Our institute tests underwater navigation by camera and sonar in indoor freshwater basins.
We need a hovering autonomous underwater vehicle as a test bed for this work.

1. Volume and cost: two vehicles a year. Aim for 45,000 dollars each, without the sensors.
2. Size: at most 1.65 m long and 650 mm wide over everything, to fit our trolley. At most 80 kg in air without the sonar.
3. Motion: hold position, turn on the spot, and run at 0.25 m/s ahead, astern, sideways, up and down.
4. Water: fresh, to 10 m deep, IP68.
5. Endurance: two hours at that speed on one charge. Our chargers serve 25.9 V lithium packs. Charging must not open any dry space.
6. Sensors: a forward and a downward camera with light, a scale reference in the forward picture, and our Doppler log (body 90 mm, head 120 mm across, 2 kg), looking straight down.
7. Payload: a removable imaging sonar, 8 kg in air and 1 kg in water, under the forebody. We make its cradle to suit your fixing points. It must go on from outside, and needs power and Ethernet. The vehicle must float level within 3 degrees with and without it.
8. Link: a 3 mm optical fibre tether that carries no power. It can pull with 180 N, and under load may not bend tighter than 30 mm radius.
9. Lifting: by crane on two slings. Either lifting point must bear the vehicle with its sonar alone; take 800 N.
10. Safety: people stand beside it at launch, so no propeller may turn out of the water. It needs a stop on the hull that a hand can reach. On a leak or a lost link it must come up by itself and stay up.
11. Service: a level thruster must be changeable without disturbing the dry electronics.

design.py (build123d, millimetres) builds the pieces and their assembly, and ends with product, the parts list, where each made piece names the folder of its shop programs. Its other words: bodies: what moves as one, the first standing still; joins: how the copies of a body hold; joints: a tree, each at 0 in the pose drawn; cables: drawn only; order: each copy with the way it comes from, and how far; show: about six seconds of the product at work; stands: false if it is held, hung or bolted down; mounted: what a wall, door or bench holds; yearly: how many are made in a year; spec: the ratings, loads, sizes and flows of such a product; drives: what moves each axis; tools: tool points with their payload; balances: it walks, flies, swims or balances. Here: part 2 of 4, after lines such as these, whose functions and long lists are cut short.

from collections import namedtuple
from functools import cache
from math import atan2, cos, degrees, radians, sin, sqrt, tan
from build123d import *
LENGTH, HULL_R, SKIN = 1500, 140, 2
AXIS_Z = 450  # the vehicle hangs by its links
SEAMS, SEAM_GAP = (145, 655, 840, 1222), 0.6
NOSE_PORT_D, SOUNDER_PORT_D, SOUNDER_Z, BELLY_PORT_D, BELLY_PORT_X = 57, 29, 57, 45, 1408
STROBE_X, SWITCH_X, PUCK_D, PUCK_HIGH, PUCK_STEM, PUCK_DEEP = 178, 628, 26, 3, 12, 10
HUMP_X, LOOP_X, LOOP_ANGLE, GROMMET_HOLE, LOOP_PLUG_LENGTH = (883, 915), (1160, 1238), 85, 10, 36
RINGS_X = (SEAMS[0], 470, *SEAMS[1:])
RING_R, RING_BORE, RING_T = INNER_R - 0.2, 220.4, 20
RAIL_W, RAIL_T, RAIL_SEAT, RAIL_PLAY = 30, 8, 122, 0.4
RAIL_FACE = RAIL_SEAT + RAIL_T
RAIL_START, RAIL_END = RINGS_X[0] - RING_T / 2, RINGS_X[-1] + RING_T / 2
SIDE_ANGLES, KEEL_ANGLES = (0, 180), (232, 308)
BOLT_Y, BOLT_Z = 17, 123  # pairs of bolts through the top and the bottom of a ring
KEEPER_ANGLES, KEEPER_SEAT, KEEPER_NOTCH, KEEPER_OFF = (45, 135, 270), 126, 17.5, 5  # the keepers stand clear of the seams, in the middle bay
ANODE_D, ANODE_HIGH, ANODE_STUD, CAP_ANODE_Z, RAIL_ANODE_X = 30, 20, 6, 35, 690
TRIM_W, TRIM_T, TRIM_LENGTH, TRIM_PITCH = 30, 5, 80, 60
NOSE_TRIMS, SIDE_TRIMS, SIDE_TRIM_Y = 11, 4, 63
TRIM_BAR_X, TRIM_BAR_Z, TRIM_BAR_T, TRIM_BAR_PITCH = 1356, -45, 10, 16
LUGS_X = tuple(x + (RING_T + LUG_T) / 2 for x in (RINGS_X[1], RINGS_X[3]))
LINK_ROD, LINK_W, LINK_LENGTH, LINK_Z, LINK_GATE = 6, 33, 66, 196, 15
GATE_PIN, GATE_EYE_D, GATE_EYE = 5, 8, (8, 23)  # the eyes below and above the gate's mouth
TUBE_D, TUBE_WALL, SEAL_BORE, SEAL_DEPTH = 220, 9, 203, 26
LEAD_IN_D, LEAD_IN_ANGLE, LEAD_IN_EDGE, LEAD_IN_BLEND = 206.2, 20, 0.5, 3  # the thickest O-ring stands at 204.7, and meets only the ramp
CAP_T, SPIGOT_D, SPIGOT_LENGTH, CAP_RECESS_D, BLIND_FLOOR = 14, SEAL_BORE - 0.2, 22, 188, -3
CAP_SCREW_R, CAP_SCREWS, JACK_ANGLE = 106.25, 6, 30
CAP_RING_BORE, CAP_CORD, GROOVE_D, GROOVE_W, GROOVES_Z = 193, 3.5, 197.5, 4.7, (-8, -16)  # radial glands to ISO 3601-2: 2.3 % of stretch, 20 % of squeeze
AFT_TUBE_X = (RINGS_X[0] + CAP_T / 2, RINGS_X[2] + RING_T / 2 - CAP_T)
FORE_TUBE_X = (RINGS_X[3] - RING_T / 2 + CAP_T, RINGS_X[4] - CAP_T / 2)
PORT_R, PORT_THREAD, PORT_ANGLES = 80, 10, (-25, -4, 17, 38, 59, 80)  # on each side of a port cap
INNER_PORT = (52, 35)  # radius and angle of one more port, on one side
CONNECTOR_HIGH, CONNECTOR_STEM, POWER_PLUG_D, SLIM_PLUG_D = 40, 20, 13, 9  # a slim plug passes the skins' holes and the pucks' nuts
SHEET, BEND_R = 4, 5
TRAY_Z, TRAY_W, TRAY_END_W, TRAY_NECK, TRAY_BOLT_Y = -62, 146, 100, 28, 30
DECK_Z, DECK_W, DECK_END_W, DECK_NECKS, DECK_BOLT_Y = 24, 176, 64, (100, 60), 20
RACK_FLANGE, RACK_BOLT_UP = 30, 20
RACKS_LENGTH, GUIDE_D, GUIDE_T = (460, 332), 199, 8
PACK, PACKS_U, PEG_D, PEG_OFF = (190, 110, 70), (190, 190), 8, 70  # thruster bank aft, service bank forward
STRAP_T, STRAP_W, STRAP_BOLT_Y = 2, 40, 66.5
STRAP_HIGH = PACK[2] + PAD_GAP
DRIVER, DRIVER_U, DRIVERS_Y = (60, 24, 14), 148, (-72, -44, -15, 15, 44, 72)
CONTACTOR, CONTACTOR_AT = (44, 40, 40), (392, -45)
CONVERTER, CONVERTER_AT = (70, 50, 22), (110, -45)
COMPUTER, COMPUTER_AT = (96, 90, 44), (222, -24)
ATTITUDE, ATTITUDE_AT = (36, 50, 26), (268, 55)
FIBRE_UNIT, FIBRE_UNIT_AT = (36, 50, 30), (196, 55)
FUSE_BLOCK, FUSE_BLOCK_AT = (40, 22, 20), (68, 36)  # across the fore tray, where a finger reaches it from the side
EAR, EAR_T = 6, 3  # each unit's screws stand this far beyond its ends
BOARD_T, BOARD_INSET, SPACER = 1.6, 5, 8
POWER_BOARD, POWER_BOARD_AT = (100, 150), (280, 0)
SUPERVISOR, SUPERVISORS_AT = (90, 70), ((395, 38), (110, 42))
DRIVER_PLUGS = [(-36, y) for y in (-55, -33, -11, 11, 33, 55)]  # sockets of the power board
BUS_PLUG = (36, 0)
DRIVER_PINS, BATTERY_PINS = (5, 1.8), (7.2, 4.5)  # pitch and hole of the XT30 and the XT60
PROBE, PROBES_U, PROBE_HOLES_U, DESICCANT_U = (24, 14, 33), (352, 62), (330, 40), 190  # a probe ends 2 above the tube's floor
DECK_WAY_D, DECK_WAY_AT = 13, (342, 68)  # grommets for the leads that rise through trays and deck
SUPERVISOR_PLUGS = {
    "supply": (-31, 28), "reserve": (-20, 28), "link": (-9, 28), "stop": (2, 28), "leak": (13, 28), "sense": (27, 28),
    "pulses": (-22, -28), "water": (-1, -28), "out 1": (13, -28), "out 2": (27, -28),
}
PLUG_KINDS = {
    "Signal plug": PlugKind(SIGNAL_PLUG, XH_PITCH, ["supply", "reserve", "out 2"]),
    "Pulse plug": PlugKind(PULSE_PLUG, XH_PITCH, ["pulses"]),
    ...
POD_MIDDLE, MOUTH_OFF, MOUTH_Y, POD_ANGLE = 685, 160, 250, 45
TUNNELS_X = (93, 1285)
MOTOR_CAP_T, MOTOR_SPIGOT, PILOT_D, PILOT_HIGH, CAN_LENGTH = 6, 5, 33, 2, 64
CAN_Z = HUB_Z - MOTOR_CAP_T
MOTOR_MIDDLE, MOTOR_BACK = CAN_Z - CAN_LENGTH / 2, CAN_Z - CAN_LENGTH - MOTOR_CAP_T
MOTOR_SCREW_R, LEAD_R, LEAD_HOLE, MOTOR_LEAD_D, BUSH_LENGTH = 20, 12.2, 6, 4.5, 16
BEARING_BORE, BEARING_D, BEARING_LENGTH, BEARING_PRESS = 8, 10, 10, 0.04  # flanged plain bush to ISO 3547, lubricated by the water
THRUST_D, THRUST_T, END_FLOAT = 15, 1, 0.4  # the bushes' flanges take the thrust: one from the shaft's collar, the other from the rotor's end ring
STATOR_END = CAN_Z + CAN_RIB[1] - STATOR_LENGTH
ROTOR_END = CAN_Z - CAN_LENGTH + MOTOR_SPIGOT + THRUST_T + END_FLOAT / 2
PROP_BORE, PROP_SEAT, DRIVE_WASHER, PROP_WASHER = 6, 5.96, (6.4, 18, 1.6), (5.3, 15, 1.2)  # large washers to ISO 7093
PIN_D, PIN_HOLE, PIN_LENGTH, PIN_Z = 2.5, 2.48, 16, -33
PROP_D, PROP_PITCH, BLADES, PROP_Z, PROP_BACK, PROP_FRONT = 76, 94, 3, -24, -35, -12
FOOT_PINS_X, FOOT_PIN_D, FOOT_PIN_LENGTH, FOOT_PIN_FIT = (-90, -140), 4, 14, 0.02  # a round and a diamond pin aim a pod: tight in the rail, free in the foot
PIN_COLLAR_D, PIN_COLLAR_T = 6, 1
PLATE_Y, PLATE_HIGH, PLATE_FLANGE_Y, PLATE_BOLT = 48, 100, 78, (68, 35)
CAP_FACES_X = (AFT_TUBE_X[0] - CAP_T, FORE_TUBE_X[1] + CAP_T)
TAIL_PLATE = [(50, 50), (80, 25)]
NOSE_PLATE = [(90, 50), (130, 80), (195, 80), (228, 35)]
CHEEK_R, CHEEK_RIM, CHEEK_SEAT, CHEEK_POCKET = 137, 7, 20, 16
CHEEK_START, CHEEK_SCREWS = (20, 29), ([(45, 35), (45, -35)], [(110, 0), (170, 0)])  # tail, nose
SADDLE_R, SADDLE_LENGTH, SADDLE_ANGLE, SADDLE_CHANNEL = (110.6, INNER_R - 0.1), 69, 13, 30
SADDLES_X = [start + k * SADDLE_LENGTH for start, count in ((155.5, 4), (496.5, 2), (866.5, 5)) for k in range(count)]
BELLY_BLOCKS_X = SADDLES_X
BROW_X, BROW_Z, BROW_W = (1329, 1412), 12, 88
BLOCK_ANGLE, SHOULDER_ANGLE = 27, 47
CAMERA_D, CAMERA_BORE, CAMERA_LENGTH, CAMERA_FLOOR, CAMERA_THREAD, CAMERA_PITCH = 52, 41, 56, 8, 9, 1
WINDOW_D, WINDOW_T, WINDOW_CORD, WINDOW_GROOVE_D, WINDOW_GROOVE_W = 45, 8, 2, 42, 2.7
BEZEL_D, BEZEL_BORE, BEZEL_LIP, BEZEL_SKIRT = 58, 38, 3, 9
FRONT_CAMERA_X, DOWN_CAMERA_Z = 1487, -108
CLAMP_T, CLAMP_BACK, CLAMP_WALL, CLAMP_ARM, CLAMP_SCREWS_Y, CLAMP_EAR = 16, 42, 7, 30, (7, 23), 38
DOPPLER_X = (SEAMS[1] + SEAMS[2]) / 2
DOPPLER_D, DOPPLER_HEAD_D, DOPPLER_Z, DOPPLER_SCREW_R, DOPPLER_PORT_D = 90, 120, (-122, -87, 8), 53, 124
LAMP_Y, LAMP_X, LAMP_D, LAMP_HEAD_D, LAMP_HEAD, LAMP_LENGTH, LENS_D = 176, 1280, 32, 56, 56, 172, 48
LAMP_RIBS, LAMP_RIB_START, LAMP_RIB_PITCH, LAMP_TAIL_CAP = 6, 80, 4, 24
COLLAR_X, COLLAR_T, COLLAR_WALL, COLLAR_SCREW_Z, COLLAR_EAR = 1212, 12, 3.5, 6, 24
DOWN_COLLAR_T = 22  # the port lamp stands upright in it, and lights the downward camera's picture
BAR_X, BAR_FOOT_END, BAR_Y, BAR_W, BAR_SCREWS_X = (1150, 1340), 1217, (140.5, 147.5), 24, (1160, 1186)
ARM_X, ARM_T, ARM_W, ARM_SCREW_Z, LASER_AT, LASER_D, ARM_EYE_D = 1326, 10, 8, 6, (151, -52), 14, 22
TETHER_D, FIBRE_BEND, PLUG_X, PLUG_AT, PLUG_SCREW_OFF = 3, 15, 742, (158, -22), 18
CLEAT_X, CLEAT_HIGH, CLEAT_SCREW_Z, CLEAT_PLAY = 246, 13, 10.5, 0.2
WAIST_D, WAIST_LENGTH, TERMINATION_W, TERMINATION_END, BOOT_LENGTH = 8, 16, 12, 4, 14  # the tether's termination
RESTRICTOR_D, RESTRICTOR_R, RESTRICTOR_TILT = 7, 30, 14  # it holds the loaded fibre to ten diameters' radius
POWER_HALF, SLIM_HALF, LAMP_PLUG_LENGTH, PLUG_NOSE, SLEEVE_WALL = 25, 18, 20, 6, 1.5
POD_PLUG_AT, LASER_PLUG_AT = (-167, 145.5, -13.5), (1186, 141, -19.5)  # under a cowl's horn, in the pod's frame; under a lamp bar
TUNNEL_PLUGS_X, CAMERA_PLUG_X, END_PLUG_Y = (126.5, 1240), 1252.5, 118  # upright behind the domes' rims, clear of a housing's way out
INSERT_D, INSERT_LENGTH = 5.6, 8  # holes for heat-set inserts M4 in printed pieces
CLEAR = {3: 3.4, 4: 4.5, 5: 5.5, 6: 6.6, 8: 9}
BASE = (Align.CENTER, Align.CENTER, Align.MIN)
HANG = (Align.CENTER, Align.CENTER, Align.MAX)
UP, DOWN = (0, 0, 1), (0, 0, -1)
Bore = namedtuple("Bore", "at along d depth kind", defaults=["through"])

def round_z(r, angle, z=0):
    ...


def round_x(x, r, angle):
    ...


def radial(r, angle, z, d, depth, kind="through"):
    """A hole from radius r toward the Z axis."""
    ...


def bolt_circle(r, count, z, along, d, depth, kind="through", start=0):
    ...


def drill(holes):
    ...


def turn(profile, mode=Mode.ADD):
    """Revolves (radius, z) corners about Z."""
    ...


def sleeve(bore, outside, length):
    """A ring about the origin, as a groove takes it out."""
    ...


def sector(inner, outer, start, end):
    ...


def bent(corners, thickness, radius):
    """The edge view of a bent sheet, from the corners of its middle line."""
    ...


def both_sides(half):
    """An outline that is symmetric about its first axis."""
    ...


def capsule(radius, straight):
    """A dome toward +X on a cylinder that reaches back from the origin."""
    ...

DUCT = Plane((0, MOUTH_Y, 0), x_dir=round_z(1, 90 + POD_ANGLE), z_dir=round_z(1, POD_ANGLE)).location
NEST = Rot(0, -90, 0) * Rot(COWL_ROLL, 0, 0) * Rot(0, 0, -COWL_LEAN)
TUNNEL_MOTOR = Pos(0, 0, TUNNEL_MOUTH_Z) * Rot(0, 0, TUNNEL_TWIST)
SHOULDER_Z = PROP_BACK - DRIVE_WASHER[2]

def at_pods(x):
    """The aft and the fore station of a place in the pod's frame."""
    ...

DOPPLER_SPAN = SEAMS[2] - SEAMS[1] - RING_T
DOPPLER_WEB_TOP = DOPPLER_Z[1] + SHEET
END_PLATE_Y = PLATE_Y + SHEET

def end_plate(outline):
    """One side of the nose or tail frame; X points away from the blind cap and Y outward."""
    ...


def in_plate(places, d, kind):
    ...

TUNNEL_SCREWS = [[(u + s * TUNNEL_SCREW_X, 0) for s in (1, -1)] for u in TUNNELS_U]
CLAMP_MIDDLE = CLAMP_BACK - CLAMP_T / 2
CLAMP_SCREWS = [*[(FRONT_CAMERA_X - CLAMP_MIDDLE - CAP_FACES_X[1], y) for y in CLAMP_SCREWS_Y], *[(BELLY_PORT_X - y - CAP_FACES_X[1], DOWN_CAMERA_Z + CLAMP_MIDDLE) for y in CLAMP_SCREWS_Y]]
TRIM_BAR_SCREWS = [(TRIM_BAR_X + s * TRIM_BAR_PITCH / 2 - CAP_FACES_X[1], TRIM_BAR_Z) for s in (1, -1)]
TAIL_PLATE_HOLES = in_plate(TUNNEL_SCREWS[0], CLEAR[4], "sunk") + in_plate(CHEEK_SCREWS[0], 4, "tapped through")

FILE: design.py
NOSE_PLATE_HOLES = in_plate(TUNNEL_SCREWS[1] + [(u, s * z) for u, z in CLAMP_SCREWS + TRIM_BAR_SCREWS for s in (1, -1)], CLEAR[4], "sunk") + in_plate(CHEEK_SCREWS[1], 4, "tapped through")


def make_tail_plate():
    with BuildPart() as plate:
        add(end_plate(TAIL_PLATE))
        drill(TAIL_PLATE_HOLES)
    return plate.part


def make_nose_plate():
    with BuildPart() as plate:
        add(end_plate(NOSE_PLATE))
        drill(NOSE_PLATE_HOLES)
    return plate.part


# ---------------------------------------------------------------- buoyancy: closed-cell PVC foam of 100 kg/m3, good for 30 m

DOME_CENTRES_U = (CAP_FACES_X[0] - HULL_R, LENGTH - HULL_R - CAP_FACES_X[1])
CHEEK_RIM_R = sqrt(CHEEK_R**2 - (END_PLATE_Y + CHEEK_RIM) ** 2)


def cheek_outline(end):
    """Seen from the side, about the dome's centre. end: 0 the tail, 1 the nose."""
    with BuildSketch() as outline:
        with Locations((-LENGTH / 2, 0)):
            SlotCenterToCenter(LENGTH, 2 * CHEEK_RIM_R)
        split(bisect_by=Plane.YZ.offset(CHEEK_START[end] - DOME_CENTRES_U[end]))
    return outline.sketch


def cheek_screws(end):
    return [(u - DOME_CENTRES_U[end], z) for u, z in CHEEK_SCREWS[end]]


def cheek(end):
    """It fills a dome beside the tunnel, and lies on the end frame's plate."""
    with BuildPart() as block:
        extrude(cheek_outline(end), CHEEK_R)
        add(Pos(0, 0, -END_PLATE_Y) * Rot(-90, 0, 0) * capsule(CHEEK_R, HULL_R), mode=Mode.INTERSECT)
        drill([Bore((x, y, CHEEK_R), DOWN, CHEEK_POCKET, CHEEK_R - CHEEK_SEAT, "flat") for x, y in cheek_screws(end)])
        drill([Bore((x, y, CHEEK_SEAT), DOWN, CLEAR[4], CHEEK_SEAT) for x, y in cheek_screws(end)])
    return block.part


def make_tail_foam():
    return cheek(0)


def make_nose_foam():
    return cheek(1)


def brow_outline():
    """Seen from the side, about the dome's centre."""
    start, end = [x - (LENGTH - HULL_R) for x in BROW_X]
    with BuildSketch() as outline:
        with Locations((-LENGTH / 2, 0)):
            SlotCenterToCenter(LENGTH, 2 * sqrt(CHEEK_R**2 - PLATE_Y**2))
        with Locations((start, BROW_Z)):
            Rectangle(end - start, HULL_R, align=Align.MIN, mode=Mode.INTERSECT)
    return outline.sketch


def make_brow_foam():
    """It fills the nose dome between the plates, behind the front camera, and leaves a way for the sounder's lead."""
    with BuildPart() as block:
        extrude(brow_outline(), BROW_W)
    return block.part


def saddle_outline():
    """Half of an arch: the open channel between two leads air and cables along the back, and lets a socket reach the pucks' nuts."""
    with BuildSketch() as outline:
        add(sector(*SADDLE_R, SADDLE_ANGLE, 90))
        Rectangle(SADDLE_CHANNEL, LENGTH, mode=Mode.SUBTRACT)
    return outline.sketch


def make_saddle_foam():
    with BuildPart() as block:
        extrude(saddle_outline(), SADDLE_LENGTH)
    return block.part


def block_outline():
    return sector(*SADDLE_R, 270 - BLOCK_ANGLE, 270 + BLOCK_ANGLE)


def make_foam_block():
    with BuildPart() as block:
        extrude(block_outline(), SADDLE_LENGTH)
    return block.part


# ---------------------------------------------------------------- pressure housings

AFT_TUBE, FORE_TUBE = AFT_TUBE_X[1] - AFT_TUBE_X[0], FORE_TUBE_X[1] - FORE_TUBE_X[0]
TUBE_EDGE = [(TUBE_D / 2 - 0.5, 0), (TUBE_D / 2, 0.5)]
LEAD_IN_DEPTH = (LEAD_IN_D - SEAL_BORE) / 2 / tan(radians(LEAD_IN_ANGLE))
TUBE_MOUTH = [(LEAD_IN_D / 2, 0), (SEAL_BORE / 2, LEAD_IN_DEPTH), (SEAL_BORE / 2, SEAL_DEPTH), (TUBE_D / 2 - TUBE_WALL, SEAL_DEPTH + 2)]
MOUTH_RADII = dict(zip(TUBE_MOUTH, (LEAD_IN_EDGE, LEAD_IN_BLEND)))  # both ends of the ramp are rounded


def tube_holes(length):
    return [*bolt_circle(CAP_SCREW_R, CAP_SCREWS, 0, UP, 4, 13, "tapped"), *bolt_circle(CAP_SCREW_R, CAP_SCREWS, length, DOWN, 4, 13, "tapped")]


def pressure_tube(length):
    end = [*TUBE_EDGE[::-1], *TUBE_MOUTH]
    with BuildPart() as tube:
        with BuildSketch(Plane.XZ) as wall:
            Polygon(*end, *[(r, length - z) for r, z in end[::-1]], align=None)
            for (r, z), radius in MOUTH_RADII.items():
                fillet([wall.vertices().sort_by_distance((r, at))[0] for at in (z, length - z)], radius)
        revolve(axis=Axis.Z)
        drill(tube_holes(length))
    return tube.part


def make_aft_tube():
    return pressure_tube(AFT_TUBE)


def make_fore_tube():
    return pressure_tube(FORE_TUBE)


CAP_SPIGOT = [(SPIGOT_D / 2 - 1, -SPIGOT_LENGTH), (SPIGOT_D / 2, 1 - SPIGOT_LENGTH), (SPIGOT_D / 2, 0), (TUBE_D / 2 - 0.5, 0), (TUBE_D / 2, 0.5)]
CAP_RIM = [(TUBE_D / 2 - 0.5, CAP_T), (TUBE_D / 2, CAP_T - 0.5)]
CAP_RECESS = [(CAP_RECESS_D / 2 + 0.5, -SPIGOT_LENGTH), (CAP_RECESS_D / 2, 0.5 - SPIGOT_LENGTH)]
CAP_HOLES = bolt_circle(CAP_SCREW_R, CAP_SCREWS, CAP_T, DOWN, CLEAR[4], CAP_T)
JACK_HOLES = bolt_circle(CAP_SCREW_R, 2, CAP_T, DOWN, 4, CAP_T, "tapped through", JACK_ANGLE)  # two of its screws, driven in here, push a cap off
TRAY_BOLTS = [(y, TRAY_Z + RACK_BOLT_UP) for y in (-TRAY_BOLT_Y, TRAY_BOLT_Y)]
DECK_BOLTS = [(y, DECK_Z + RACK_BOLT_UP) for y in (-DECK_BOLT_Y, DECK_BOLT_Y)]
BLIND_CAP_HOLES = [*CAP_HOLES, *JACK_HOLES, *[Bore((s * PLATE_BOLT[0], t * PLATE_BOLT[1], CAP_T), DOWN, 5, 9.5, "tapped") for s in (1, -1) for t in (1, -1)]]
PORTS = [*[(PORT_R, a) for a in PORT_ANGLES], INNER_PORT]
PORT_CAP_HOLES = [
    *CAP_HOLES,
    *JACK_HOLES,
    *[radial(TUBE_D / 2, a, CAP_T - RING_T / 2 + KEEPER_OFF, 5, 11, "tapped") for a in KEEPER_ANGLES],
    *[Bore(round_z(r, a, CAP_T), DOWN, PORT_THREAD, CAP_T, "tapped through") for r, a in [*PORTS[:-1], *[(r, 180 - a) for r, a in PORTS]]],
    *[Bore((y, z, 0), UP, 4, 9, "tapped") for y, z in TRAY_BOLTS + DECK_BOLTS],
    Bore((0, CAP_ANODE_Z, CAP_T), DOWN, 4, ANODE_STUD + 1.5, "tapped"),
]


def end_cap(floor, holes):
    """A flange on a spigot with two radial seals; Z points out of the housing."""
    with BuildPart() as cap:
        turn([(0, floor), (CAP_RECESS_D / 2, floor), *CAP_RECESS[::-1], *CAP_SPIGOT, *CAP_RIM[::-1], (0, CAP_T)])
        with Locations([(0, 0, z) for z in GROOVES_Z]):
            add(sleeve(GROOVE_D, TUBE_D, GROOVE_W), mode=Mode.SUBTRACT)
        drill(holes)
    return cap.part


def make_blind_cap():
    return end_cap(BLIND_FLOOR, BLIND_CAP_HOLES)


def make_port_cap():
    return end_cap(0, PORT_CAP_HOLES)


def unit_screws(size, at):
    return [(at[0] + s * (size[0] / 2 + EAR), at[1]) for s in (1, -1)]


def board_screws(size, at=(0, 0)):
    return [(at[0] + s * (size[0] / 2 - BOARD_INSET), at[1] + t * (size[1] / 2 - BOARD_INSET)) for s in (1, -1) for t in (1, -1)]


STRAP_SCREWS = [[(u, y) for y in (-STRAP_BOLT_Y, STRAP_BOLT_Y)] for u in PACKS_U]
UNIT_SCREWS = [
    [*[p for y in DRIVERS_Y for p in unit_screws(DRIVER, (DRIVER_U, y))], *unit_screws(CONTACTOR, CONTACTOR_AT)],
    [p for size, at in ((CONVERTER, CONVERTER_AT), (COMPUTER, COMPUTER_AT), (ATTITUDE, ATTITUDE_AT), (FIBRE_UNIT, FIBRE_UNIT_AT)) for p in unit_screws(size, at)],
]
FUSE_BLOCK_SCREWS = [(u, y) for y, u in unit_screws(FUSE_BLOCK, FUSE_BLOCK_AT[::-1])]
DECK_SPACERS = [board_screws(POWER_BOARD, POWER_BOARD_AT) + board_screws(SUPERVISOR, SUPERVISORS_AT[0]), board_screws(SUPERVISOR, SUPERVISORS_AT[1])]


def shelf_threads(length, top, bolts, places, size):
    """Threads for what stands on a shelf, and for the guide disc on its far flange."""
    return [*[Bore((u, y, top), DOWN, size, SHEET, "tapped through") for u, y in places], *[Bore((length, y, z), (-1, 0, 0), 4, SHEET, "tapped through") for y, z in bolts]]


TRAY_WAYS = [[Bore((u, 0, TRAY_Z), DOWN, DECK_WAY_D, SHEET)] for u in PROBE_HOLES_U]
TRAY_HOLES = [shelf_threads(length, TRAY_Z, TRAY_BOLTS, STRAP_SCREWS[end], 4) + TRAY_WAYS[end] for end, length in enumerate(RACKS_LENGTH)]
TRAY_HOLES[1] += [Bore((u, y, TRAY_Z), DOWN, 3, SHEET, "tapped through") for u, y in FUSE_BLOCK_SCREWS]
DECK_HOLES = [shelf_threads(length, DECK_Z, DECK_BOLTS, UNIT_SCREWS[end] + DECK_SPACERS[end], 3) for end, length in enumerate(RACKS_LENGTH)]
DECK_WAYS = [Bore((DECK_WAY_AT[0], s * DECK_WAY_AT[1], DECK_Z), DOWN, DECK_WAY_D, SHEET) for s in (1, -1)]
DECK_HOLES[0] += DECK_WAYS


def shelf(length, top, wide, end_wide, neck, bolts, ways):
    """A sheet with both ends folded up: one is screwed to the port cap, the other carries the guide disc."""
    near, far, middle, lip = SHEET / 2, length - SHEET / 2, top - SHEET / 2, top + RACK_FLANGE
    step = length - SHEET - BEND_R - 4
    with BuildPart() as plate:
        extrude(Plane.XZ * bent([(near, lip), (near, middle), (far, middle), (far, lip)], SHEET, BEND_R), wide, both=True)
        with BuildSketch():
            Polygon(*both_sides([(-1, end_wide / 2), (neck, end_wide / 2), (neck, wide / 2), (step, wide / 2), (step, end_wide / 2), (length + 1, end_wide / 2)]), align=None)
            fillet([v for v in vertices() if 0 < v.X < length], 3)
            for u, y, long, across in ways:  # for the pack's pegs
                with Locations((u, y)):
                    SlotOverall(long, across, mode=Mode.SUBTRACT)
        extrude(amount=HULL_R, both=True, mode=Mode.INTERSECT)
        drill([Bore((0, y, z), (1, 0, 0), CLEAR[4], SHEET) for y, z in bolts])
    return plate.part


def tray_sizes(end):
    ways = [(PACKS_U[end] + s * PEG_OFF, 0, PEG_D + 1, PEG_D + 0.4) for s in (1, -1)]
    return RACKS_LENGTH[end], TRAY_Z, TRAY_W, TRAY_END_W, TRAY_NECK, TRAY_BOLTS, ways


def deck_sizes(end):
    return RACKS_LENGTH[end], DECK_Z, DECK_W, DECK_END_W, DECK_NECKS[end], DECK_BOLTS, []


def tapped(plate, holes):
    with BuildPart() as piece:
        add(plate)
        drill(holes)
    return piece.part


def make_aft_tray():
    return tapped(shelf(*tray_sizes(0)), TRAY_HOLES[0])


def make_fore_tray():
    return tapped(shelf(*tray_sizes(1)), TRAY_HOLES[1])


def make_driver_deck():
    return tapped(shelf(*deck_sizes(0)), DECK_HOLES[0])


def make_computer_deck():
    return tapped(shelf(*deck_sizes(1)), DECK_HOLES[1])


GUIDE_HOLES = [Bore((y, z, GUIDE_T), DOWN, CLEAR[4], GUIDE_T) for y, z in TRAY_BOLTS + DECK_BOLTS]


def guide_outline():
    with BuildSketch() as outline:
        Circle(GUIDE_D / 2)
        SlotOverall(130, 44, mode=Mode.SUBTRACT)
        with Locations((0, -GUIDE_D / 2)):
            Circle(8, mode=Mode.SUBTRACT)  # lets a leak run along to the probe
    return outline.sketch


def make_guide_disc():
    """It rides in the tube and carries the rack's far end."""
    with BuildPart() as disc:
        extrude(guide_outline(), GUIDE_T)
        drill(GUIDE_HOLES)
    return disc.part


def make_battery_strap():
    leg, top, foot = PACK[1] / 2 + STRAP_T / 2 + 0.7, STRAP_HIGH + STRAP_T / 2, STRAP_T / 2
    with BuildPart() as strap:
        extrude(Plane.YZ * bent([(-TRAY_W / 2, foot), (-leg, foot), (-leg, top), (leg, top), (leg, foot), (TRAY_W / 2, foot)], STRAP_T, STRAP_T), STRAP_W / 2, both=True)
        drill([Bore((0, y, 0), UP, CLEAR[4], STRAP_T) for y in (-STRAP_BOLT_Y, STRAP_BOLT_Y)])
    return strap.part


def board(size):
    with BuildPart() as laminate:
        with BuildSketch():
            Rectangle(*size)
            with Locations(board_screws(size)):
                Circle(1.6, mode=Mode.SUBTRACT)
        extrude(amount=BOARD_T)
    return laminate.part


def make_power_board():
    with BuildPart() as power:
        add(board(POWER_BOARD))
        for places, (pitch, d) in ((DRIVER_PLUGS, DRIVER_PINS), ([BUS_PLUG], BATTERY_PINS)):
            drill([Bore((x, y + s * pitch / 2, 0), UP, d, BOARD_T) for x, y in places for s in (1, -1)])
    return power.part


def make_supervisor_board():
    return board(SUPERVISOR)


# ---------------------------------------------------------------- cameras

CAMERA_OUTSIDE = [(CAMERA_D / 2 - 0.8, 0), (CAMERA_D / 2, -0.8)]
CAMERA_INSIDE = [(WINDOW_D / 2 + 0.5, 0), (WINDOW_D / 2, -1.4), (WINDOW_D / 2, -WINDOW_T), (CAMERA_BORE / 2, -WINDOW_T), (CAMERA_BORE / 2, CAMERA_FLOOR - CAMERA_LENGTH)]
CAMERA_BACK = [(CAMERA_D / 2 - 0.5, -CAMERA_LENGTH), (CAMERA_D / 2, 0.5 - CAMERA_LENGTH)]
CAMERA_HOLES = [Bore((0, 0, -CAMERA_LENGTH), UP, PORT_THREAD, CAMERA_FLOOR, "tapped through")]
CAMERA_RELIEF_D, CAMERA_RELIEF_W = CAMERA_D - 1.6, 2.5


def make_camera_housing():
    with BuildPart() as cup:
        turn([(0, -CAMERA_LENGTH), *CAMERA_BACK, *CAMERA_OUTSIDE[::-1], *CAMERA_INSIDE, (0, CAMERA_FLOOR - CAMERA_LENGTH)])
        with Locations((0, 0, -CAMERA_THREAD - CAMERA_RELIEF_W / 2)):
            add(sleeve(CAMERA_RELIEF_D, CAMERA_D + 2, CAMERA_RELIEF_W), mode=Mode.SUBTRACT)
        drill(CAMERA_HOLES)
    return cup.part


BEZEL_FRONT = [(BEZEL_D / 2 - 1, BEZEL_LIP), (BEZEL_D / 2, BEZEL_LIP - 1)]
BEZEL_BACK = [(BEZEL_D / 2 - 0.5, -BEZEL_SKIRT), (BEZEL_D / 2, 0.5 - BEZEL_SKIRT)]
BEZEL_RELIEF_D, BEZEL_RELIEF_W = CAMERA_D + 0.6, 2.5


def make_camera_bezel():
    with BuildPart() as bezel:
        turn([(BEZEL_BORE / 2, 0), (BEZEL_BORE / 2, BEZEL_LIP), *BEZEL_FRONT, *BEZEL_BACK[::-1], (CAMERA_D / 2, -BEZEL_SKIRT), (CAMERA_D / 2, -BEZEL_RELIEF_W), (BEZEL_RELIEF_D / 2, -BEZEL_RELIEF_W), (BEZEL_RELIEF_D / 2, 0)])
    return bezel.part


WINDOW_RIM = [(WINDOW_D / 2 - 0.6, 0), (WINDOW_D / 2 - 0.1, -0.5)]


def make_camera_window():
    with BuildPart() as window:
        turn([(0, 0), *WINDOW_RIM, *[(r, -WINDOW_T - z) for r, z in WINDOW_RIM[::-1]], (0, -WINDOW_T)])
        with Locations((0, 0, -WINDOW_T / 2)):
            add(sleeve(WINDOW_GROOVE_D, WINDOW_D + 2, WINDOW_GROOVE_W), mode=Mode.SUBTRACT)
    return window.part


CLAMP_EAR_W, SLIT = 23, 3
CLAMP_HOLES = [
    *[Bore((s * PLATE_Y, y, 0), (-s, 0, 0), INSERT_D, INSERT_LENGTH + 2, "flat") for y in CLAMP_SCREWS_Y for s in (1, -1)],
    Bore((-CLAMP_EAR_W / 2, -CLAMP_EAR, 0), (1, 0, 0), INSERT_D, INSERT_LENGTH, "flat"),
]


def make_belly_clamp():
    """A slit collar with arms to the nose plates."""
    with BuildPart() as clamp:
        with BuildSketch():
            Circle(CAMERA_D / 2 + CLAMP_WALL)
            Rectangle(2 * PLATE_Y, CLAMP_ARM, align=(Align.CENTER, Align.MIN))
            Rectangle(CLAMP_EAR_W, CLAMP_EAR + 6, align=(Align.CENTER, Align.MAX))
            Circle(CAMERA_D / 2 + 0.05, mode=Mode.SUBTRACT)
            Rectangle(SLIT, HULL_R, align=(Align.CENTER, Align.MAX), mode=Mode.SUBTRACT)
        extrude(amount=CLAMP_T / 2, both=True)
        drill([*CLAMP_HOLES, Bore((CLAMP_EAR_W / 2, -CLAMP_EAR, 0), (-1, 0, 0), CLEAR[4], CLAMP_EAR_W)])
    return clamp.part


def make_camera_clamp():
    """The same, with a tab for the echo sounder."""
    with BuildPart() as clamp:
        add(make_belly_clamp())
        with BuildSketch():
            SlotCenterPoint((0, SOUNDER_Z / 2), (0, SOUNDER_Z), 22)
            Circle(CAMERA_D / 2 + CLAMP_WALL / 2, mode=Mode.SUBTRACT)
        extrude(amount=CLAMP_T / 2, both=True)
        drill([Bore((0, SOUNDER_Z, CLAMP_T / 2), DOWN, PORT_THREAD + 0.5, CLAMP_T)])
    return clamp.part


# ---------------------------------------------------------------- lamp mounts and tether

BAR_BACK, BAR_FRONT = BAR_Y[0] - RAIL_FACE, BAR_Y[1] - RAIL_FACE
BAR_HOLES = [
    *[Bore((x - BAR_X[0], 0, BAR_FRONT), DOWN, CLEAR[5], BAR_FRONT) for x in BAR_SCREWS_X],
    *[Bore((COLLAR_X - BAR_X[0], y, 0), UP, CLEAR[4], BAR_FRONT, "sunk") for y in (-COLLAR_SCREW_Z, COLLAR_SCREW_Z)],
    *[Bore((ARM_X - BAR_X[0], y, BAR_FRONT), DOWN, 3, BAR_FRONT - BAR_BACK, "tapped through") for y in (-ARM_SCREW_Z, ARM_SCREW_Z)],
]


def make_lamp_bar():
    """Its foot stands on the side rail, and its blade runs forward over the nose dome."""
    with BuildPart() as bar:
        Box(BAR_X[1] - BAR_X[0], BAR_W, BAR_FRONT, align=(Align.MIN, Align.CENTER, Align.MIN))
        with Locations((BAR_FOOT_END - BAR_X[0], 0, 0)):
            Box(LENGTH, BAR_W, BAR_BACK, align=(Align.MIN, Align.CENTER, Align.MIN), mode=Mode.SUBTRACT)
        drill(BAR_HOLES)
    return bar.part


COLLAR_FOOT, COLLAR_EAR_W, COLLAR_SLIT = BAR_Y[1] - LAMP_Y, 15, 3
COLLAR_HOLES = [
    *[Bore((COLLAR_FOOT, y, 0), (1, 0, 0), 4, 9, "tapped") for y in (-COLLAR_SCREW_Z, COLLAR_SCREW_Z)],
    Bore((COLLAR_EAR_W / 2, -COLLAR_EAR, 0), (-1, 0, 0), CLEAR[3], (COLLAR_EAR_W - COLLAR_SLIT) / 2),
    Bore((-COLLAR_SLIT / 2, -COLLAR_EAR, 0), (-1, 0, 0), 3, (COLLAR_EAR_W - COLLAR_SLIT) / 2, "tapped through"),
]


def collar_blank():
    with BuildSketch() as outline:
        Circle(LAMP_D / 2 + COLLAR_WALL)
        Rectangle(-COLLAR_FOOT, BAR_W, align=(Align.MAX, Align.CENTER))
        Rectangle(COLLAR_EAR_W, COLLAR_EAR + 4, align=(Align.CENTER, Align.MAX))
        fillet([v for v in outline.vertices() if Vector(v).length < LAMP_D / 2 + COLLAR_WALL + 0.1 and abs(v.Y) > 1], 5)
        Circle(LAMP_D / 2 + 0.02, mode=Mode.SUBTRACT)
    return outline.sketch


def lamp_collar(high, holes):
    with BuildPart() as collar:
        extrude(collar_blank(), high / 2, both=True)
        Box(COLLAR_SLIT, HULL_R, high, align=(Align.CENTER, Align.MAX, Align.CENTER), mode=Mode.SUBTRACT)
        drill(holes)
    return collar.part


def make_lamp_collar():
    return lamp_collar(COLLAR_T, COLLAR_HOLES)


DOWN_COLLAR_HOLES = [*[Bore((COLLAR_FOOT, 0, z), (1, 0, 0), 4, 8, "tapped") for z in (-COLLAR_SCREW_Z, COLLAR_SCREW_Z)], *COLLAR_HOLES[2:]]


def make_down_collar():
    """It fits the same holes in the lamp bar, but its bore stands upright."""
    return lamp_collar(DOWN_COLLAR_T, DOWN_COLLAR_HOLES)


ARM_FOOT = BAR_Y[1] - LASER_AT[0]
ARM_HOLES = [
    Bore((0, 0, ARM_T / 2), DOWN, LASER_D, ARM_T, "reamed"),
    *[Bore((ARM_FOOT + ARM_W, z - LASER_AT[1], 0), (-1, 0, 0), CLEAR[3], ARM_W) for z in (-ARM_SCREW_Z, ARM_SCREW_Z)],
    radial(ARM_EYE_D / 2, 270, 0, 3, (ARM_EYE_D - LASER_D) / 2, "tapped through"),
]


def arm_outline():
    with BuildSketch() as outline:
        Circle(ARM_EYE_D / 2)
        with Locations((ARM_FOOT, 0)):
            Rectangle(ARM_W, BAR_W / 2 - LASER_AT[1], align=Align.MIN)
        fillet([v for v in outline.vertices() if 1 < v.Y < ARM_EYE_D], 4)
    return outline.sketch


def make_laser_arm():
    with BuildPart() as arm:
        extrude(arm_outline(), ARM_T / 2, both=True)
        drill(ARM_HOLES)
    return arm.part


CLEAT_HOLES = [Bore((0, s * CLEAT_SCREW_Z, CLEAT_HIGH), DOWN, CLEAR[4], CLEAT_HIGH) for s in (1, -1)]


def make_tether_cleat():
    """A saddle over the waist of the tether's termination: it takes the pull by the termination's flanges, and pinches nothing."""
    with BuildPart() as cleat:
        Box(WAIST_LENGTH - 2 * CLEAT_PLAY, RAIL_W, CLEAT_HIGH, align=BASE)
        chamfer(cleat.edges().group_by(Axis.Z)[-1], 0.5)
        with BuildSketch(Plane.YZ):
            SlotCenterToCenter(TERMINATION_W, WAIST_D + 2 * CLEAT_PLAY, rotation=90)
        extrude(amount=WAIST_LENGTH, both=True, mode=Mode.SUBTRACT)
        drill(CLEAT_HOLES)
    return cleat.part


# ---------------------------------------------------------------- bought parts

CAP_HEAD = {3: (5.5, 2.5), 4: (7, 3), 5: (8.5, 4), 6: (10, 5), 8: (13, 6)}  # head, key
BUTTON_HEAD = {3: (5.7, 1.65, 2), 4: (7.6, 2.2, 2.5)}  # head, height, key


def hexagon(across, z, high, mode=Mode.ADD):
    with BuildSketch(Plane.XY.offset(z)) as face:
        RegularPolygon(across / 2, 6, major_radius=False)
    extrude(face.sketch, high, mode=mode)


@cache
def make_screw(standard, d, length):
    r = d / 2
    if standard == "ISO4762":
        head, key = CAP_HEAD[d]
        top, crown = d, [(r, 0), (head / 2, 0), (head / 2, 0.9 * d), (0.45 * head, d)]
    elif standard == "ISO7380":
        head, top, key = BUTTON_HEAD[d]
        crown = [(r, 0), (head / 2, 0), (head / 2, 0.15 * top), (0.45 * head, 0.4 * top), (0.22 * head, top)]
    elif standard == "ISO10642":
        top, key, crown = 0, 2.5, [(r, -0.62 * d), (1.12 * d, 0)]
    else:
        top, key, crown = 0, r, [(r, 0)]
    with BuildPart() as screw:
        turn([(0, -length), (0.78 * r, -length), (r, 0.12 * d - length), *crown, (0, top)])
        hexagon(key, top, -0.4 * d, Mode.SUBTRACT)
    return screw.part


def make_nut(d, across, high, collar=0):
    with BuildPart() as nut:
        hexagon(across, 0, high)
        if collar:
            turn([(0, high), (0.47 * across, high), (0.4 * across, high + collar), (0, high + collar)])
        Cylinder(d / 2, 4 * high, mode=Mode.SUBTRACT)
    return nut.part


def make_sleeve(bore, outside, length):
    """Washers, sleeves, inserts, stator and rotor."""
    with BuildPart() as ring:
        turn([(bore / 2, 0), (outside / 2, 0), (outside / 2, length), (bore / 2, length)])
    return ring.part


def make_bearing_bush():
    bore, seat, end = BEARING_BORE / 2, (BEARING_D + BEARING_PRESS) / 2, BEARING_LENGTH - THRUST_T
    with BuildPart() as bush:
        turn([(bore + 0.4, -THRUST_T), (THRUST_D / 2, -THRUST_T), (THRUST_D / 2, 0), (seat, 0), (seat, end - 0.5), (seat - 0.3, end), (bore, end), (bore, 0.4 - THRUST_T)])
    return bush.part


def make_grommet(hole, sheet):
    """A flange above the sheet, and a tapered barb that is pushed through it."""
    groove, bore, face, end = hole / 2, hole / 2 - 2, sheet / 2, sheet / 2 + 1.5
    with BuildPart() as grommet:
        turn([(bore, end), (groove + 1, end), (groove + 1.5, face), (groove, face), (groove, -face), (groove + 0.7, -face), (groove - 0.3, -end), (bore, -end)])
    return grommet.part


def make_o_ring(bore, cord):
    with BuildPart() as ring:
        Torus((bore + cord) / 2, cord / 2)
    return ring.part


def make_turned(*profile):
    """A solid round unit, from its (radius, z) corners."""
    with BuildPart() as body:
        turn([(0, profile[0][1]), *profile, (0, profile[-1][1])])
    return body.part


def make_pin(d, length):
    return make_turned((0.4 * d, 0), (d / 2, 0.1 * d), (d / 2, length - 0.1 * d), (0.4 * d, length))


def make_diamond_pin():
    """Its collar stops on the rail, under the foot's countersink. Its head is relieved along X, so that it holds a foot only against turning about the round pin."""
    r = FOOT_PIN_D / 2
    with BuildPart() as pin:
        add(make_pin(FOOT_PIN_D, FOOT_PIN_LENGTH))
        with BuildSketch(Plane.XY.offset(RAIL_T)):
            Circle(FOOT_PIN_D)
            Polygon((0.8 * r, 0), (0, 1.5 * r), (-0.8 * r, 0), (0, -1.5 * r), align=None, mode=Mode.SUBTRACT)
        extrude(amount=FOOT_PIN_LENGTH, mode=Mode.SUBTRACT)
        with BuildSketch(Plane.XY.offset(RAIL_T)):
            Circle(PIN_COLLAR_D / 2)
        extrude(amount=PIN_COLLAR_T)
    return pin.part


def make_cable_socket(d, length):
    """The harness's half of an in-line connector, behind its mating face."""
    with BuildPart() as socket:
        add(make_turned((d / 3, -length), (d / 2, d / 2 - length), (d / 2, -0.5), (d / 2 - 0.5, 0)))
        drill([Bore((0, 0, 0), DOWN, d - 2 * SLEEVE_WALL, PLUG_NOSE + 1, "flat")])
    return socket.part


def make_cable_plug(d, length):
    nose = d / 2 - SLEEVE_WALL
    return make_turned((nose - 0.5, -PLUG_NOSE), (nose, 0.5 - PLUG_NOSE), (nose, 0), (d / 2, 0), (d / 2, length - d / 2), (d / 3, length))


def make_port_fitting(d, high, stem=CONNECTOR_STEM, bore=0):
    """What is screwed into an M10 port, with a face seal under its hexagon: connector, sensor or plug."""
    with BuildPart() as fitting:
        turn([(0, -stem), (PORT_THREAD / 2 - 1, -stem), (PORT_THREAD / 2, 1 - stem), (PORT_THREAD / 2, 0), (d / 2, 0), (d / 2, 0.75 * high), (d / 3, high), (0, high)])
        hexagon(17, 0, 6)
        if bore:
            drill([Bore((0, 0, high), DOWN, bore, high + stem)])
    return fitting.part


def make_unit(size):
    """A cased electronic unit with a screw ear at each end."""
    with BuildPart() as unit:
        Box(*size, align=BASE)
        chamfer(unit.edges().group_by(Axis.Z)[-1], 1.5)
        Box(size[0] + 2 * EAR + 8, 14, EAR_T, align=BASE)
        drill([Bore((x, y, 0), UP, CLEAR[3], EAR_T) for x, y in unit_screws(size, (0, 0))])
    return unit.part


def make_block(size, edge=1):
    with BuildPart() as block:
        Box(*size, align=BASE)
        fillet(block.edges().filter_by(Axis.X), edge)
    return block.part

def make_socket(size, pitch, hole):
    with BuildPart() as socket:
        add(make_block(size))
        with Locations((0, -pitch / 2), (0, pitch / 2)):
            Cylinder(hole / 2 - 0.1, BOARD_T + 1, align=HANG)
    return socket.part


def make_battery_pack():
    with BuildPart() as pack:
        add(make_block(PACK, 4))
        with Locations((-PEG_OFF, 0), (PEG_OFF, 0)):
            Cylinder(PEG_D / 2, 3, align=HANG)
    return pack.part


def make_spacer():
    with BuildPart() as spacer:
        hexagon(5.5, 0, SPACER)
        Cylinder(1.5, SHEET, align=HANG)
        drill([Bore((0, 0, SPACER), DOWN, 3, 6, "flat")])
    return spacer.part


DOPPLER_HOLES = bolt_circle(DOPPLER_SCREW_R, 4, DOPPLER_Z[1], DOWN, 5, 10, "flat", start=45)


def make_doppler_log():
    face, shoulder, top = DOPPLER_Z
    with BuildPart() as log:
        turn([(0, face - 10), (14, face - 10), (DOPPLER_HEAD_D / 2, face + 7), (DOPPLER_HEAD_D / 2, shoulder), (DOPPLER_D / 2, shoulder), (DOPPLER_D / 2, top - 2), (DOPPLER_D / 2 - 2, top), (8, top), (8, top + 28), (5, top + 36), (0, top + 36)])
        with Locations([Rot(0, 0, a) * Pos(35, 0, face - 2) * Rot(0, -20, 0) for a in range(0, 360, 90)]):
            Cylinder(18, 6)
        drill(DOPPLER_HOLES)
    return log.part


def make_lamp():
    """A head on a ribbed body, with a socket in its tail cap."""
    body, head = LAMP_D / 2, LAMP_HEAD_D / 2
    with BuildPart() as lamp:
        turn([(0, -LAMP_LENGTH), (body - 3, -LAMP_LENGTH), (body, 4 - LAMP_LENGTH), (body, -LAMP_HEAD), (head - 6, 5 - LAMP_HEAD), (head, 15 - LAMP_HEAD),
              (head, -27), (head - 1, -26), (head - 1, -24), (head, -23), (head, -1.5), (head - 1.5, 0), (LENS_D / 2, 0), (LENS_D / 2, -6), (0, -6)])
        with Locations([(0, 0, -LAMP_RIB_START - k * LAMP_RIB_PITCH) for k in range(LAMP_RIBS)]):
            add(sleeve(LAMP_D - 3, LAMP_HEAD_D, LAMP_RIB_PITCH / 2), mode=Mode.SUBTRACT)
        with Locations((0, 0, LAMP_TAIL_CAP - LAMP_LENGTH)):
            add(sleeve(LAMP_D - 1, LAMP_HEAD_D, 1), mode=Mode.SUBTRACT)
        drill([Bore((0, 0, -LAMP_LENGTH), UP, POWER_PLUG_D - 2 * SLEEVE_WALL, PLUG_NOSE + 1, "flat")])
    return lamp.part


def make_tether_plug():
    """A right-angle fibre connector on a flange; Z points away from the rail."""
    out, down = PLUG_AT[0] - RAIL_FACE, PLUG_AT[1]
    with BuildPart() as plug:
        with BuildSketch():
            SlotCenterToCenter(2 * PLUG_SCREW_OFF, 12)
        extrude(amount=3)
        with Locations((0, -9, 0)):
            Cylinder(9, out + 4, align=BASE)
        with Locations((0, down, out)):
            Cylinder(11, 28, rotation=(0, 90, 0))
            Cylinder(4, 22, rotation=(0, -90, 0), align=BASE)
        drill([Bore((x, 0, 0), UP, CLEAR[4], 3) for x in (-PLUG_SCREW_OFF, PLUG_SCREW_OFF)])
    return plug.part


BOOT_START = Vector(WAIST_LENGTH / 2 + TERMINATION_END, 0, TERMINATION_W / 2)
BOOT_END, RESTRICTOR_START = BOOT_START + (BOOT_LENGTH, 0, 0), Vector(-BOOT_START.X, 0, BOOT_START.Z)
RESTRICTOR_WAY = round_x(0, 1, 180 - RESTRICTOR_TILT)
RESTRICTOR_END = RESTRICTOR_START + (RESTRICTOR_WAY - (1, 0, 0)) * RESTRICTOR_R


def make_tether_termination():
    """The tether's aramid is potted in its body; the fibre runs on unloaded, and a moulded bend restrictor leads it down past the skin."""
    with BuildPart() as body:
        with Locations((0, 0, BOOT_START.Z)):
            Box(2 * BOOT_START.X, TERMINATION_W, TERMINATION_W)
            Box(WAIST_LENGTH, TERMINATION_W, TERMINATION_W, mode=Mode.SUBTRACT)
            Cylinder(WAIST_D / 2, WAIST_LENGTH, rotation=(0, 90, 0))
        with Locations(BOOT_START):
            Cone(RESTRICTOR_D / 2, TETHER_D / 2 + 0.5, BOOT_LENGTH, rotation=(0, 90, 0), align=BASE)
        with BuildLine() as bend:
            TangentArc(RESTRICTOR_START, RESTRICTOR_END, tangent=(-1, 0, 0))
        with BuildSketch(Plane(RESTRICTOR_START, z_dir=(-1, 0, 0))):
            Circle(RESTRICTOR_D / 2)
        sweep(path=bend.line)
    return body.part


GATE_X, GATE_TOP, GATE_LENGTH = (LINK_ROD - LINK_W) / 2, LINK_GATE / 2 + GATE_EYE[1], LINK_GATE + sum(GATE_EYE) - 2


def make_link():
    with BuildPart() as link:
        with BuildSketch(Plane.XZ, mode=Mode.PRIVATE) as path:
            SlotOverall(LINK_LENGTH - LINK_ROD, LINK_W - LINK_ROD, rotation=90)
        loop = path.sketch.wire()
        with BuildSketch(Plane(loop @ 0, z_dir=loop % 0)):
            Circle(LINK_ROD / 2)
        sweep(path=loop)
        with Locations((-LINK_W / 2, 0, 0)):
            Box(LINK_W / 2, 2 * LINK_ROD, LINK_GATE, mode=Mode.SUBTRACT)  # the gate's mouth
        for way, long in zip((-1, 1), GATE_EYE):
            with Locations((GATE_X, 0, way * (LINK_GATE + long) / 2)):
                Cylinder(GATE_EYE_D / 2, long)
        drill([Bore((GATE_X, 0, GATE_TOP), DOWN, CLEAR[GATE_PIN], GATE_EYE[1]), Bore((GATE_X, 0, -LINK_GATE / 2), DOWN, GATE_PIN, GATE_EYE[0] - 1, "flat")])
    return link.part


# ---------------------------------------------------------------- places

HULL = Pos(0, 0, AXIS_Z)
SIDES = (-1, 1)  # starboard, port


def frame(origin, z_dir, x_dir):
    return HULL * Plane(origin, x_dir, z_dir).location


def across(x, way=1):
    """A cross-section's frame: Z along the hull, Y up."""
    return frame((x, 0, 0), (way, 0, 0), (0, way, 0))


def outward(x, r, angle):
    return frame(round_x(x, r, angle), round_x(0, 1, angle), (1, 0, 0))


def flank(x, way, side):
    """X along the hull, Y outward."""
    return frame((x, 0, 0), (0, 0, way * side), (way, 0, 0))


def on_rail(x, side, out=0):
    return outward(x, RAIL_FACE + out, 90 - 90 * side)


def facing(point, direction):
    return Plane(point, z_dir=direction).location


def over(places, holes, proud=0):
    """Where screw heads bear: on the mouths of the holes, or so far in front of them."""
    return [p * facing(Vector(h.at) - Vector(h.along) * proud, -Vector(h.along)) for p in places for h in holes]


FLIP = Rot(180, 0, 0)
RINGS = [across(x, -1 if k == 3 else 1) for k, x in enumerate(RINGS_X)]
PODS = [flank(POD_MIDDLE - way * MOUTH_OFF, way, side) for way in (1, -1) for side in SIDES]
TUNNELS = [frame((x, 0, 0), UP, (way, 0, 0)) for x, way in zip(TUNNELS_X, (-1, 1))]
MOTORS = [*[p * DUCT for p in PODS], *[p * TUNNEL_MOTOR for p in TUNNELS]]
THRUSTERS = ["aft starboard", "aft port", "fore starboard", "fore port", "aft vertical", "fore vertical"]
RIGHT_HANDED, LEFT_HANDED = (0, 3, 4), (1, 2, 5)
FOOT_PINS = ("Foot pin", "Diamond pin")
CAN_ENDS = (Pos(0, 0, CAN_Z), Pos(0, 0, CAN_Z - CAN_LENGTH) * FLIP)
LEAD_EXITS = [p * Pos(round_z(LEAD_R, a)) for p, a in zip(MOTORS, (60, -60, -60, 60, 60, 60))]  # a pod's lead takes the lower hole
PORT_CAPS = [across(AFT_TUBE_X[1]), across(FORE_TUBE_X[0], -1)]
BLIND_CAPS = [across(AFT_TUBE_X[0], -1), across(FORE_TUBE_X[1])]
AFT, FORE = frame((AFT_TUBE_X[1], 0, 0), UP, (-1, 0, 0)), frame((FORE_TUBE_X[0], 0, 0), UP, (1, 0, 0))  # the racks
RACKS = (AFT, FORE)
PACKS = [p * Pos(u, 0, TRAY_Z) for p, u in zip(RACKS, PACKS_U)]
END_PLATES = [[flank(x, way, side) for side in SIDES] for x, way in zip(CAP_FACES_X, (-1, 1))]
CHEEKS = [[p * Pos(DOME_CENTRES_U[end], END_PLATE_Y, 0) * Rot(-90, 0, 0) for p in END_PLATES[end]] for end in (0, 1)]
CAMERAS = [across(FRONT_CAMERA_X), frame((BELLY_PORT_X, 0, DOWN_CAMERA_Z), DOWN, (0, -1, 0))]
CLAMPS = [p * Pos(0, 0, -CLAMP_MIDDLE) for p in CAMERAS]
PUCKS = [outward(x, HULL_R, 90) for x in (STROBE_X, SWITCH_X)]
BARS = [on_rail(BAR_X[0], side) for side in SIDES]
COLLARS = [across(COLLAR_X, -1) * Pos(LAMP_Y, 0, 0), frame((COLLAR_X, LAMP_Y, 0), UP, (0, 1, 0))]
ARMS = [across(ARM_X, side) * Pos(*LASER_AT, 0) for side in SIDES]
LAMPS = [across(LAMP_X) * Pos(-LAMP_Y, 0, 0), frame((COLLAR_X, LAMP_Y, COLLAR_X - LAMP_X), DOWN, (0, 1, 0))]  # ahead, down
BOARDS = [AFT * Pos(*POWER_BOARD_AT, DECK_Z + SPACER), AFT * Pos(*SUPERVISORS_AT[0], DECK_Z + SPACER), FORE * Pos(*SUPERVISORS_AT[1], DECK_Z + SPACER)]
SPACERS = [p * Pos(u, y, DECK_Z) for p, places in zip(RACKS, DECK_SPACERS) for u, y in places]
TRIM_BAR = frame((TRIM_BAR_X, 0, TRIM_BAR_Z), DOWN, (0, 1, 0))
STACKS = [(TRIM_BAR * Pos(0, 0, TRIM_BAR_T / 2), NOSE_TRIMS), *[(HULL * Pos(DOPPLER_X, side * SIDE_TRIM_Y, DOPPLER_WEB_TOP), SIDE_TRIMS) for side in SIDES]]
STACK_TOPS = [p * Pos(0, 0, (count - 1) * TRIM_T) for p, count in STACKS]
CLEAT = on_rail(CLEAT_X, -1)
LOOP_BEND, LOOP_FOOT = Vector(1186, 8, 222), round_x(LOOP_X[1], 152, LOOP_ANGLE)
LOOP_PLUG = HULL * facing((LOOP_BEND + LOOP_FOOT) / 2, LOOP_FOOT - LOOP_BEND) * Pos(0, 0, -LOOP_PLUG_LENGTH / 2)
MOTOR_PLUGS = [
    *[frame((at_pods(POD_PLUG_AT[0])[end], side * POD_PLUG_AT[1], POD_PLUG_AT[2]), (way, 0, 0), UP) for end, way in enumerate((1, -1)) for side in SIDES],
    *[HULL * Pos(x, side * END_PLUG_Y, 0) for x, side in zip(TUNNEL_PLUGS_X, SIDES)],
]
SLIM_PLUGS = [
    *[HULL * Pos(CAMERA_PLUG_X, side * END_PLUG_Y, 0) for side in SIDES],
    *[frame((LASER_PLUG_AT[0], side * LASER_PLUG_AT[1], LASER_PLUG_AT[2]), (1, 0, 0), UP) for side in SIDES],
]
ON_BOARD = Pos(0, 0, BOARD_T)
TETHER_END = (300, -151, 5 - AXIS_Z)

# What each port is for, as (side, number from the bottom).
AFT_PORTS = {
    "aft starboard": (-1, 1), "aft port": (1, 1), "fore starboard": (-1, 0), "fore port": (1, 0), "aft vertical": (-1, 2), "fore vertical": (1, 2),
    "power link": (-1, 3), "data link": (1, 3), "charge": (1, 4), "water": (-1, 4), "strobe": (1, 5), "switch": (-1, 5), "vacuum": (-1, 6),
}
FORE_PORTS = {
    "starboard lamp": (-1, 0), "port lamp": (1, 0), "front camera": (-1, 1), "down camera": (1, 1), "tether": (-1, 2), "depth": (1, 2),
    "power link": (1, 3), "data link": (-1, 3), "doppler": (1, 4), "vacuum": (-1, 4), "sounder": (1, 5), "charge": (-1, 5), "sonar": (1, 6),
}
# The other ports take a bulkhead connector for power.
FITTINGS = {
    "vacuum": "Vacuum plug", "depth": "Depth sensor", "tether": "Fibre penetrator", "water": "Immersion switch",
    **dict.fromkeys(("strobe", "switch", "sounder", "front camera", "down camera", "doppler", "data link", "sonar"), "Signal connector"),
}
FITTING_KINDS = ("Bulkhead connector", *dict.fromkeys(FITTINGS.values()))


def port_yz(port):
    side, number = port
    y, z, _ = round_z(*PORTS[number])
    return side * y, z


def in_ports(kind):
    return [
        cap * Pos(way * port_yz(port)[0], port_yz(port)[1], CAP_T) * Rot(0, 0, 30)
        for cap, ports, way in zip(PORT_CAPS, (AFT_PORTS, FORE_PORTS), (1, -1)) for name, port in ports.items() if FITTINGS.get(name, FITTING_KINDS[0]) == kind
    ]


AT = {
    "Nose dome": [across(LENGTH - HULL_R)],
    "Tail dome": [across(HULL_R, -1)],
    **{f"{bay} {half} skin": [HULL * Pos(x, 0, 0) * Rot(turned, 0, 0)] for bay, x in zip(("Aft", "Mid", "Fore"), SEAMS) for half, turned in (("upper", 0), ("lower", 180))},
    "Stern plate": [outward(SEAMS[0], 0, 90 - 90 * side) for side in SIDES],
    "Cowl": [p * NEST.inverse() for p in PODS],
    "Vent strip": PODS[:2],
    "Frame ring": RINGS,
    "Side rail": [outward(RAIL_START, RAIL_SEAT, a) for a in SIDE_ANGLES],
    "Keel rail": [outward(RAIL_START, RAIL_FACE, KEEL_ANGLES[0]) * FLIP, outward(RAIL_START, RAIL_SEAT, KEEL_ANGLES[1])],
    "Lifting lug": [across(x) for x in LUGS_X],
    "Link": [HULL * Pos(x, 0, LINK_Z) for x in LUGS_X],
    "Link gate": [HULL * Pos(x + GATE_X, 0, LINK_Z + GATE_TOP) for x in LUGS_X],
    "Trim weight": [p * Pos(0, 0, k * TRIM_T) for p, count in STACKS for k in range(count)],
    "Trim bar": [TRIM_BAR],
    "Anode": [*[p * Pos(0, CAP_ANODE_Z, CAP_T) for p in PORT_CAPS], *[on_rail(RAIL_ANODE_X, side, -RAIL_T) * FLIP for side in SIDES]],
    "Doppler bracket": [HULL * Pos(DOPPLER_X, 0, 0)],
    "Doppler log": [HULL * Pos(DOPPLER_X, 0, 0)],
    "Doppler nut": [across(DOPPLER_X - way * (DOPPLER_SPAN / 2 - SHEET), way) * Pos(y, -BOLT_Z, 0) for way in (1, -1) for y in (-BOLT_Y, BOLT_Y)],
    "Saddle foam": [p for x in SADDLES_X for p in (across(x), across(x + SADDLE_LENGTH, -1))],
    "Brow foam": [frame((LENGTH - HULL_R, BROW_W - PLATE_Y, 0), (0, -1, 0), (1, 0, 0))],
    "Foam block": [*[across(x) for x in BELLY_BLOCKS_X], *[across(x) * Rot(0, 0, 180 + s * (90 - SHOULDER_ANGLE)) for x in (DOPPLER_X - SADDLE_LENGTH, DOPPLER_X) for s in SIDES]],
    "Tail foam": CHEEKS[0],
    "Nose foam": CHEEKS[1],
    "Foam washer": [p * Pos(x, y, CHEEK_SEAT) for end in (0, 1) for p in CHEEKS[end] for x, y in cheek_screws(end)],
    "Tail plate": END_PLATES[0],
    "Nose plate": END_PLATES[1],
    "Aft tube": [across(AFT_TUBE_X[0])],
    "Fore tube": [across(FORE_TUBE_X[0])],
    "Port cap": PORT_CAPS,
    "Blind cap": BLIND_CAPS,
    "Cap O-ring": [p * Pos(0, 0, z) for p in PORT_CAPS + BLIND_CAPS for z in GROOVES_Z],
    **{kind: in_ports(kind) for kind in FITTING_KINDS},
    "Aft tray": [AFT],
    "Fore tray": [FORE],
    "Driver deck": [AFT],
    "Computer deck": [FORE],
    "Guide disc": [across(AFT_TUBE_X[1] - RACKS_LENGTH[0], -1), across(FORE_TUBE_X[0] + RACKS_LENGTH[1])],
    "Thruster pack": PACKS[:1],
    "Service pack": PACKS[1:],
    "Battery strap": PACKS,
    "Strap pad": [p * Pos(0, 0, STRAP_HIGH) * FLIP for p in PACKS],
    "Motor driver": [AFT * Pos(DRIVER_U, y, DECK_Z) for y in DRIVERS_Y],
    "Deck grommet": over([AFT], TRAY_WAYS[0] + DECK_WAYS, -SHEET / 2) + over([FORE], TRAY_WAYS[1], -SHEET / 2),
    "Contactor": [AFT * Pos(*CONTACTOR_AT, DECK_Z)],
    "Converter": [FORE * Pos(*CONVERTER_AT, DECK_Z)],
    "Computer": [FORE * Pos(*COMPUTER_AT, DECK_Z)],
    "Attitude unit": [FORE * Pos(*ATTITUDE_AT, DECK_Z)],
    "Fibre converter": [FORE * Pos(*FIBRE_UNIT_AT, DECK_Z)],
    "Fuse block": [FORE * Pos(*FUSE_BLOCK_AT, TRAY_Z) * Rot(0, 0, 90)],
    "Leak probe": [p * Pos(u, 0, TRAY_Z - SHEET) * FLIP for p, u in zip(RACKS, PROBES_U)],
    "Desiccant": [p * Pos(DESICCANT_U, 0, TRAY_Z - SHEET) * FLIP for p in RACKS],
    "Spacer": SPACERS,
    "Power board": BOARDS[:1],
    "Supervisor board": BOARDS[1:],
    "Driver plug": [BOARDS[0] * ON_BOARD * Pos(*at) for at in DRIVER_PLUGS],
    "Battery plug": [BOARDS[0] * ON_BOARD * Pos(*BUS_PLUG)],
    **{plug: [p * ON_BOARD * Pos(*SUPERVISOR_PLUGS[use]) for p in BOARDS[1:] for use in kind.uses] for plug, kind in PLUG_KINDS.items()},
    "Nozzle": MOTORS[:4],
    "Thruster bracket": MOTORS[:4],
    **{pin: [on_rail(x, side, -RAIL_T) for side in SIDES[::-1] for x in at_pods(station)] for pin, station in zip(FOOT_PINS, FOOT_PINS_X)},
    "Aft tunnel": TUNNELS[:1],
    "Fore tunnel": TUNNELS[1:],
    "Motor can": [p * Pos(0, 0, CAN_Z) for p in MOTORS],
    "Motor cap": [p * end for p in MOTORS for end in CAN_ENDS],
    "Stator": [p * Pos(0, 0, STATOR_END) for p in MOTORS],
    "Rotor": [p * Pos(0, 0, ROTOR_END) for p in MOTORS],
    "Shaft": MOTORS,
    "Bearing bush": [p * end * Pos(0, 0, -MOTOR_SPIGOT) for p in MOTORS for end in CAN_ENDS],
    "Drive washer": [p * Pos(0, 0, SHOULDER_Z) for p in MOTORS],
    "Drive pin": [p * facing((-PIN_LENGTH / 2, 0, PIN_Z), (1, 0, 0)) for p in MOTORS],
    "Right propeller": [MOTORS[k] for k in RIGHT_HANDED],
    "Left propeller": [MOTORS[k] for k in LEFT_HANDED],
    "Propeller washer": [p * Pos(0, 0, PROP_FRONT) for p in MOTORS],
    "Propeller nut": [p * Pos(0, 0, PROP_FRONT + PROP_WASHER[2]) for p in MOTORS],
    "Lead bush": [p * Pos(0, 0, MOTOR_BACK + MOTOR_CAP_T + MOTOR_SPIGOT) * FLIP for p in LEAD_EXITS],
    "Camera housing": CAMERAS,
    "Camera bezel": CAMERAS,
    "Camera window": CAMERAS,
    "Window O-ring": [p * Pos(0, 0, -WINDOW_T / 2) for p in CAMERAS],
    "Camera": [p * Pos(0, 0, CAMERA_FLOOR - CAMERA_LENGTH) for p in CAMERAS],
    "Camera connector": [p * Pos(0, 0, -CAMERA_LENGTH) * FLIP for p in CAMERAS],
    "Camera clamp": CLAMPS[:1],
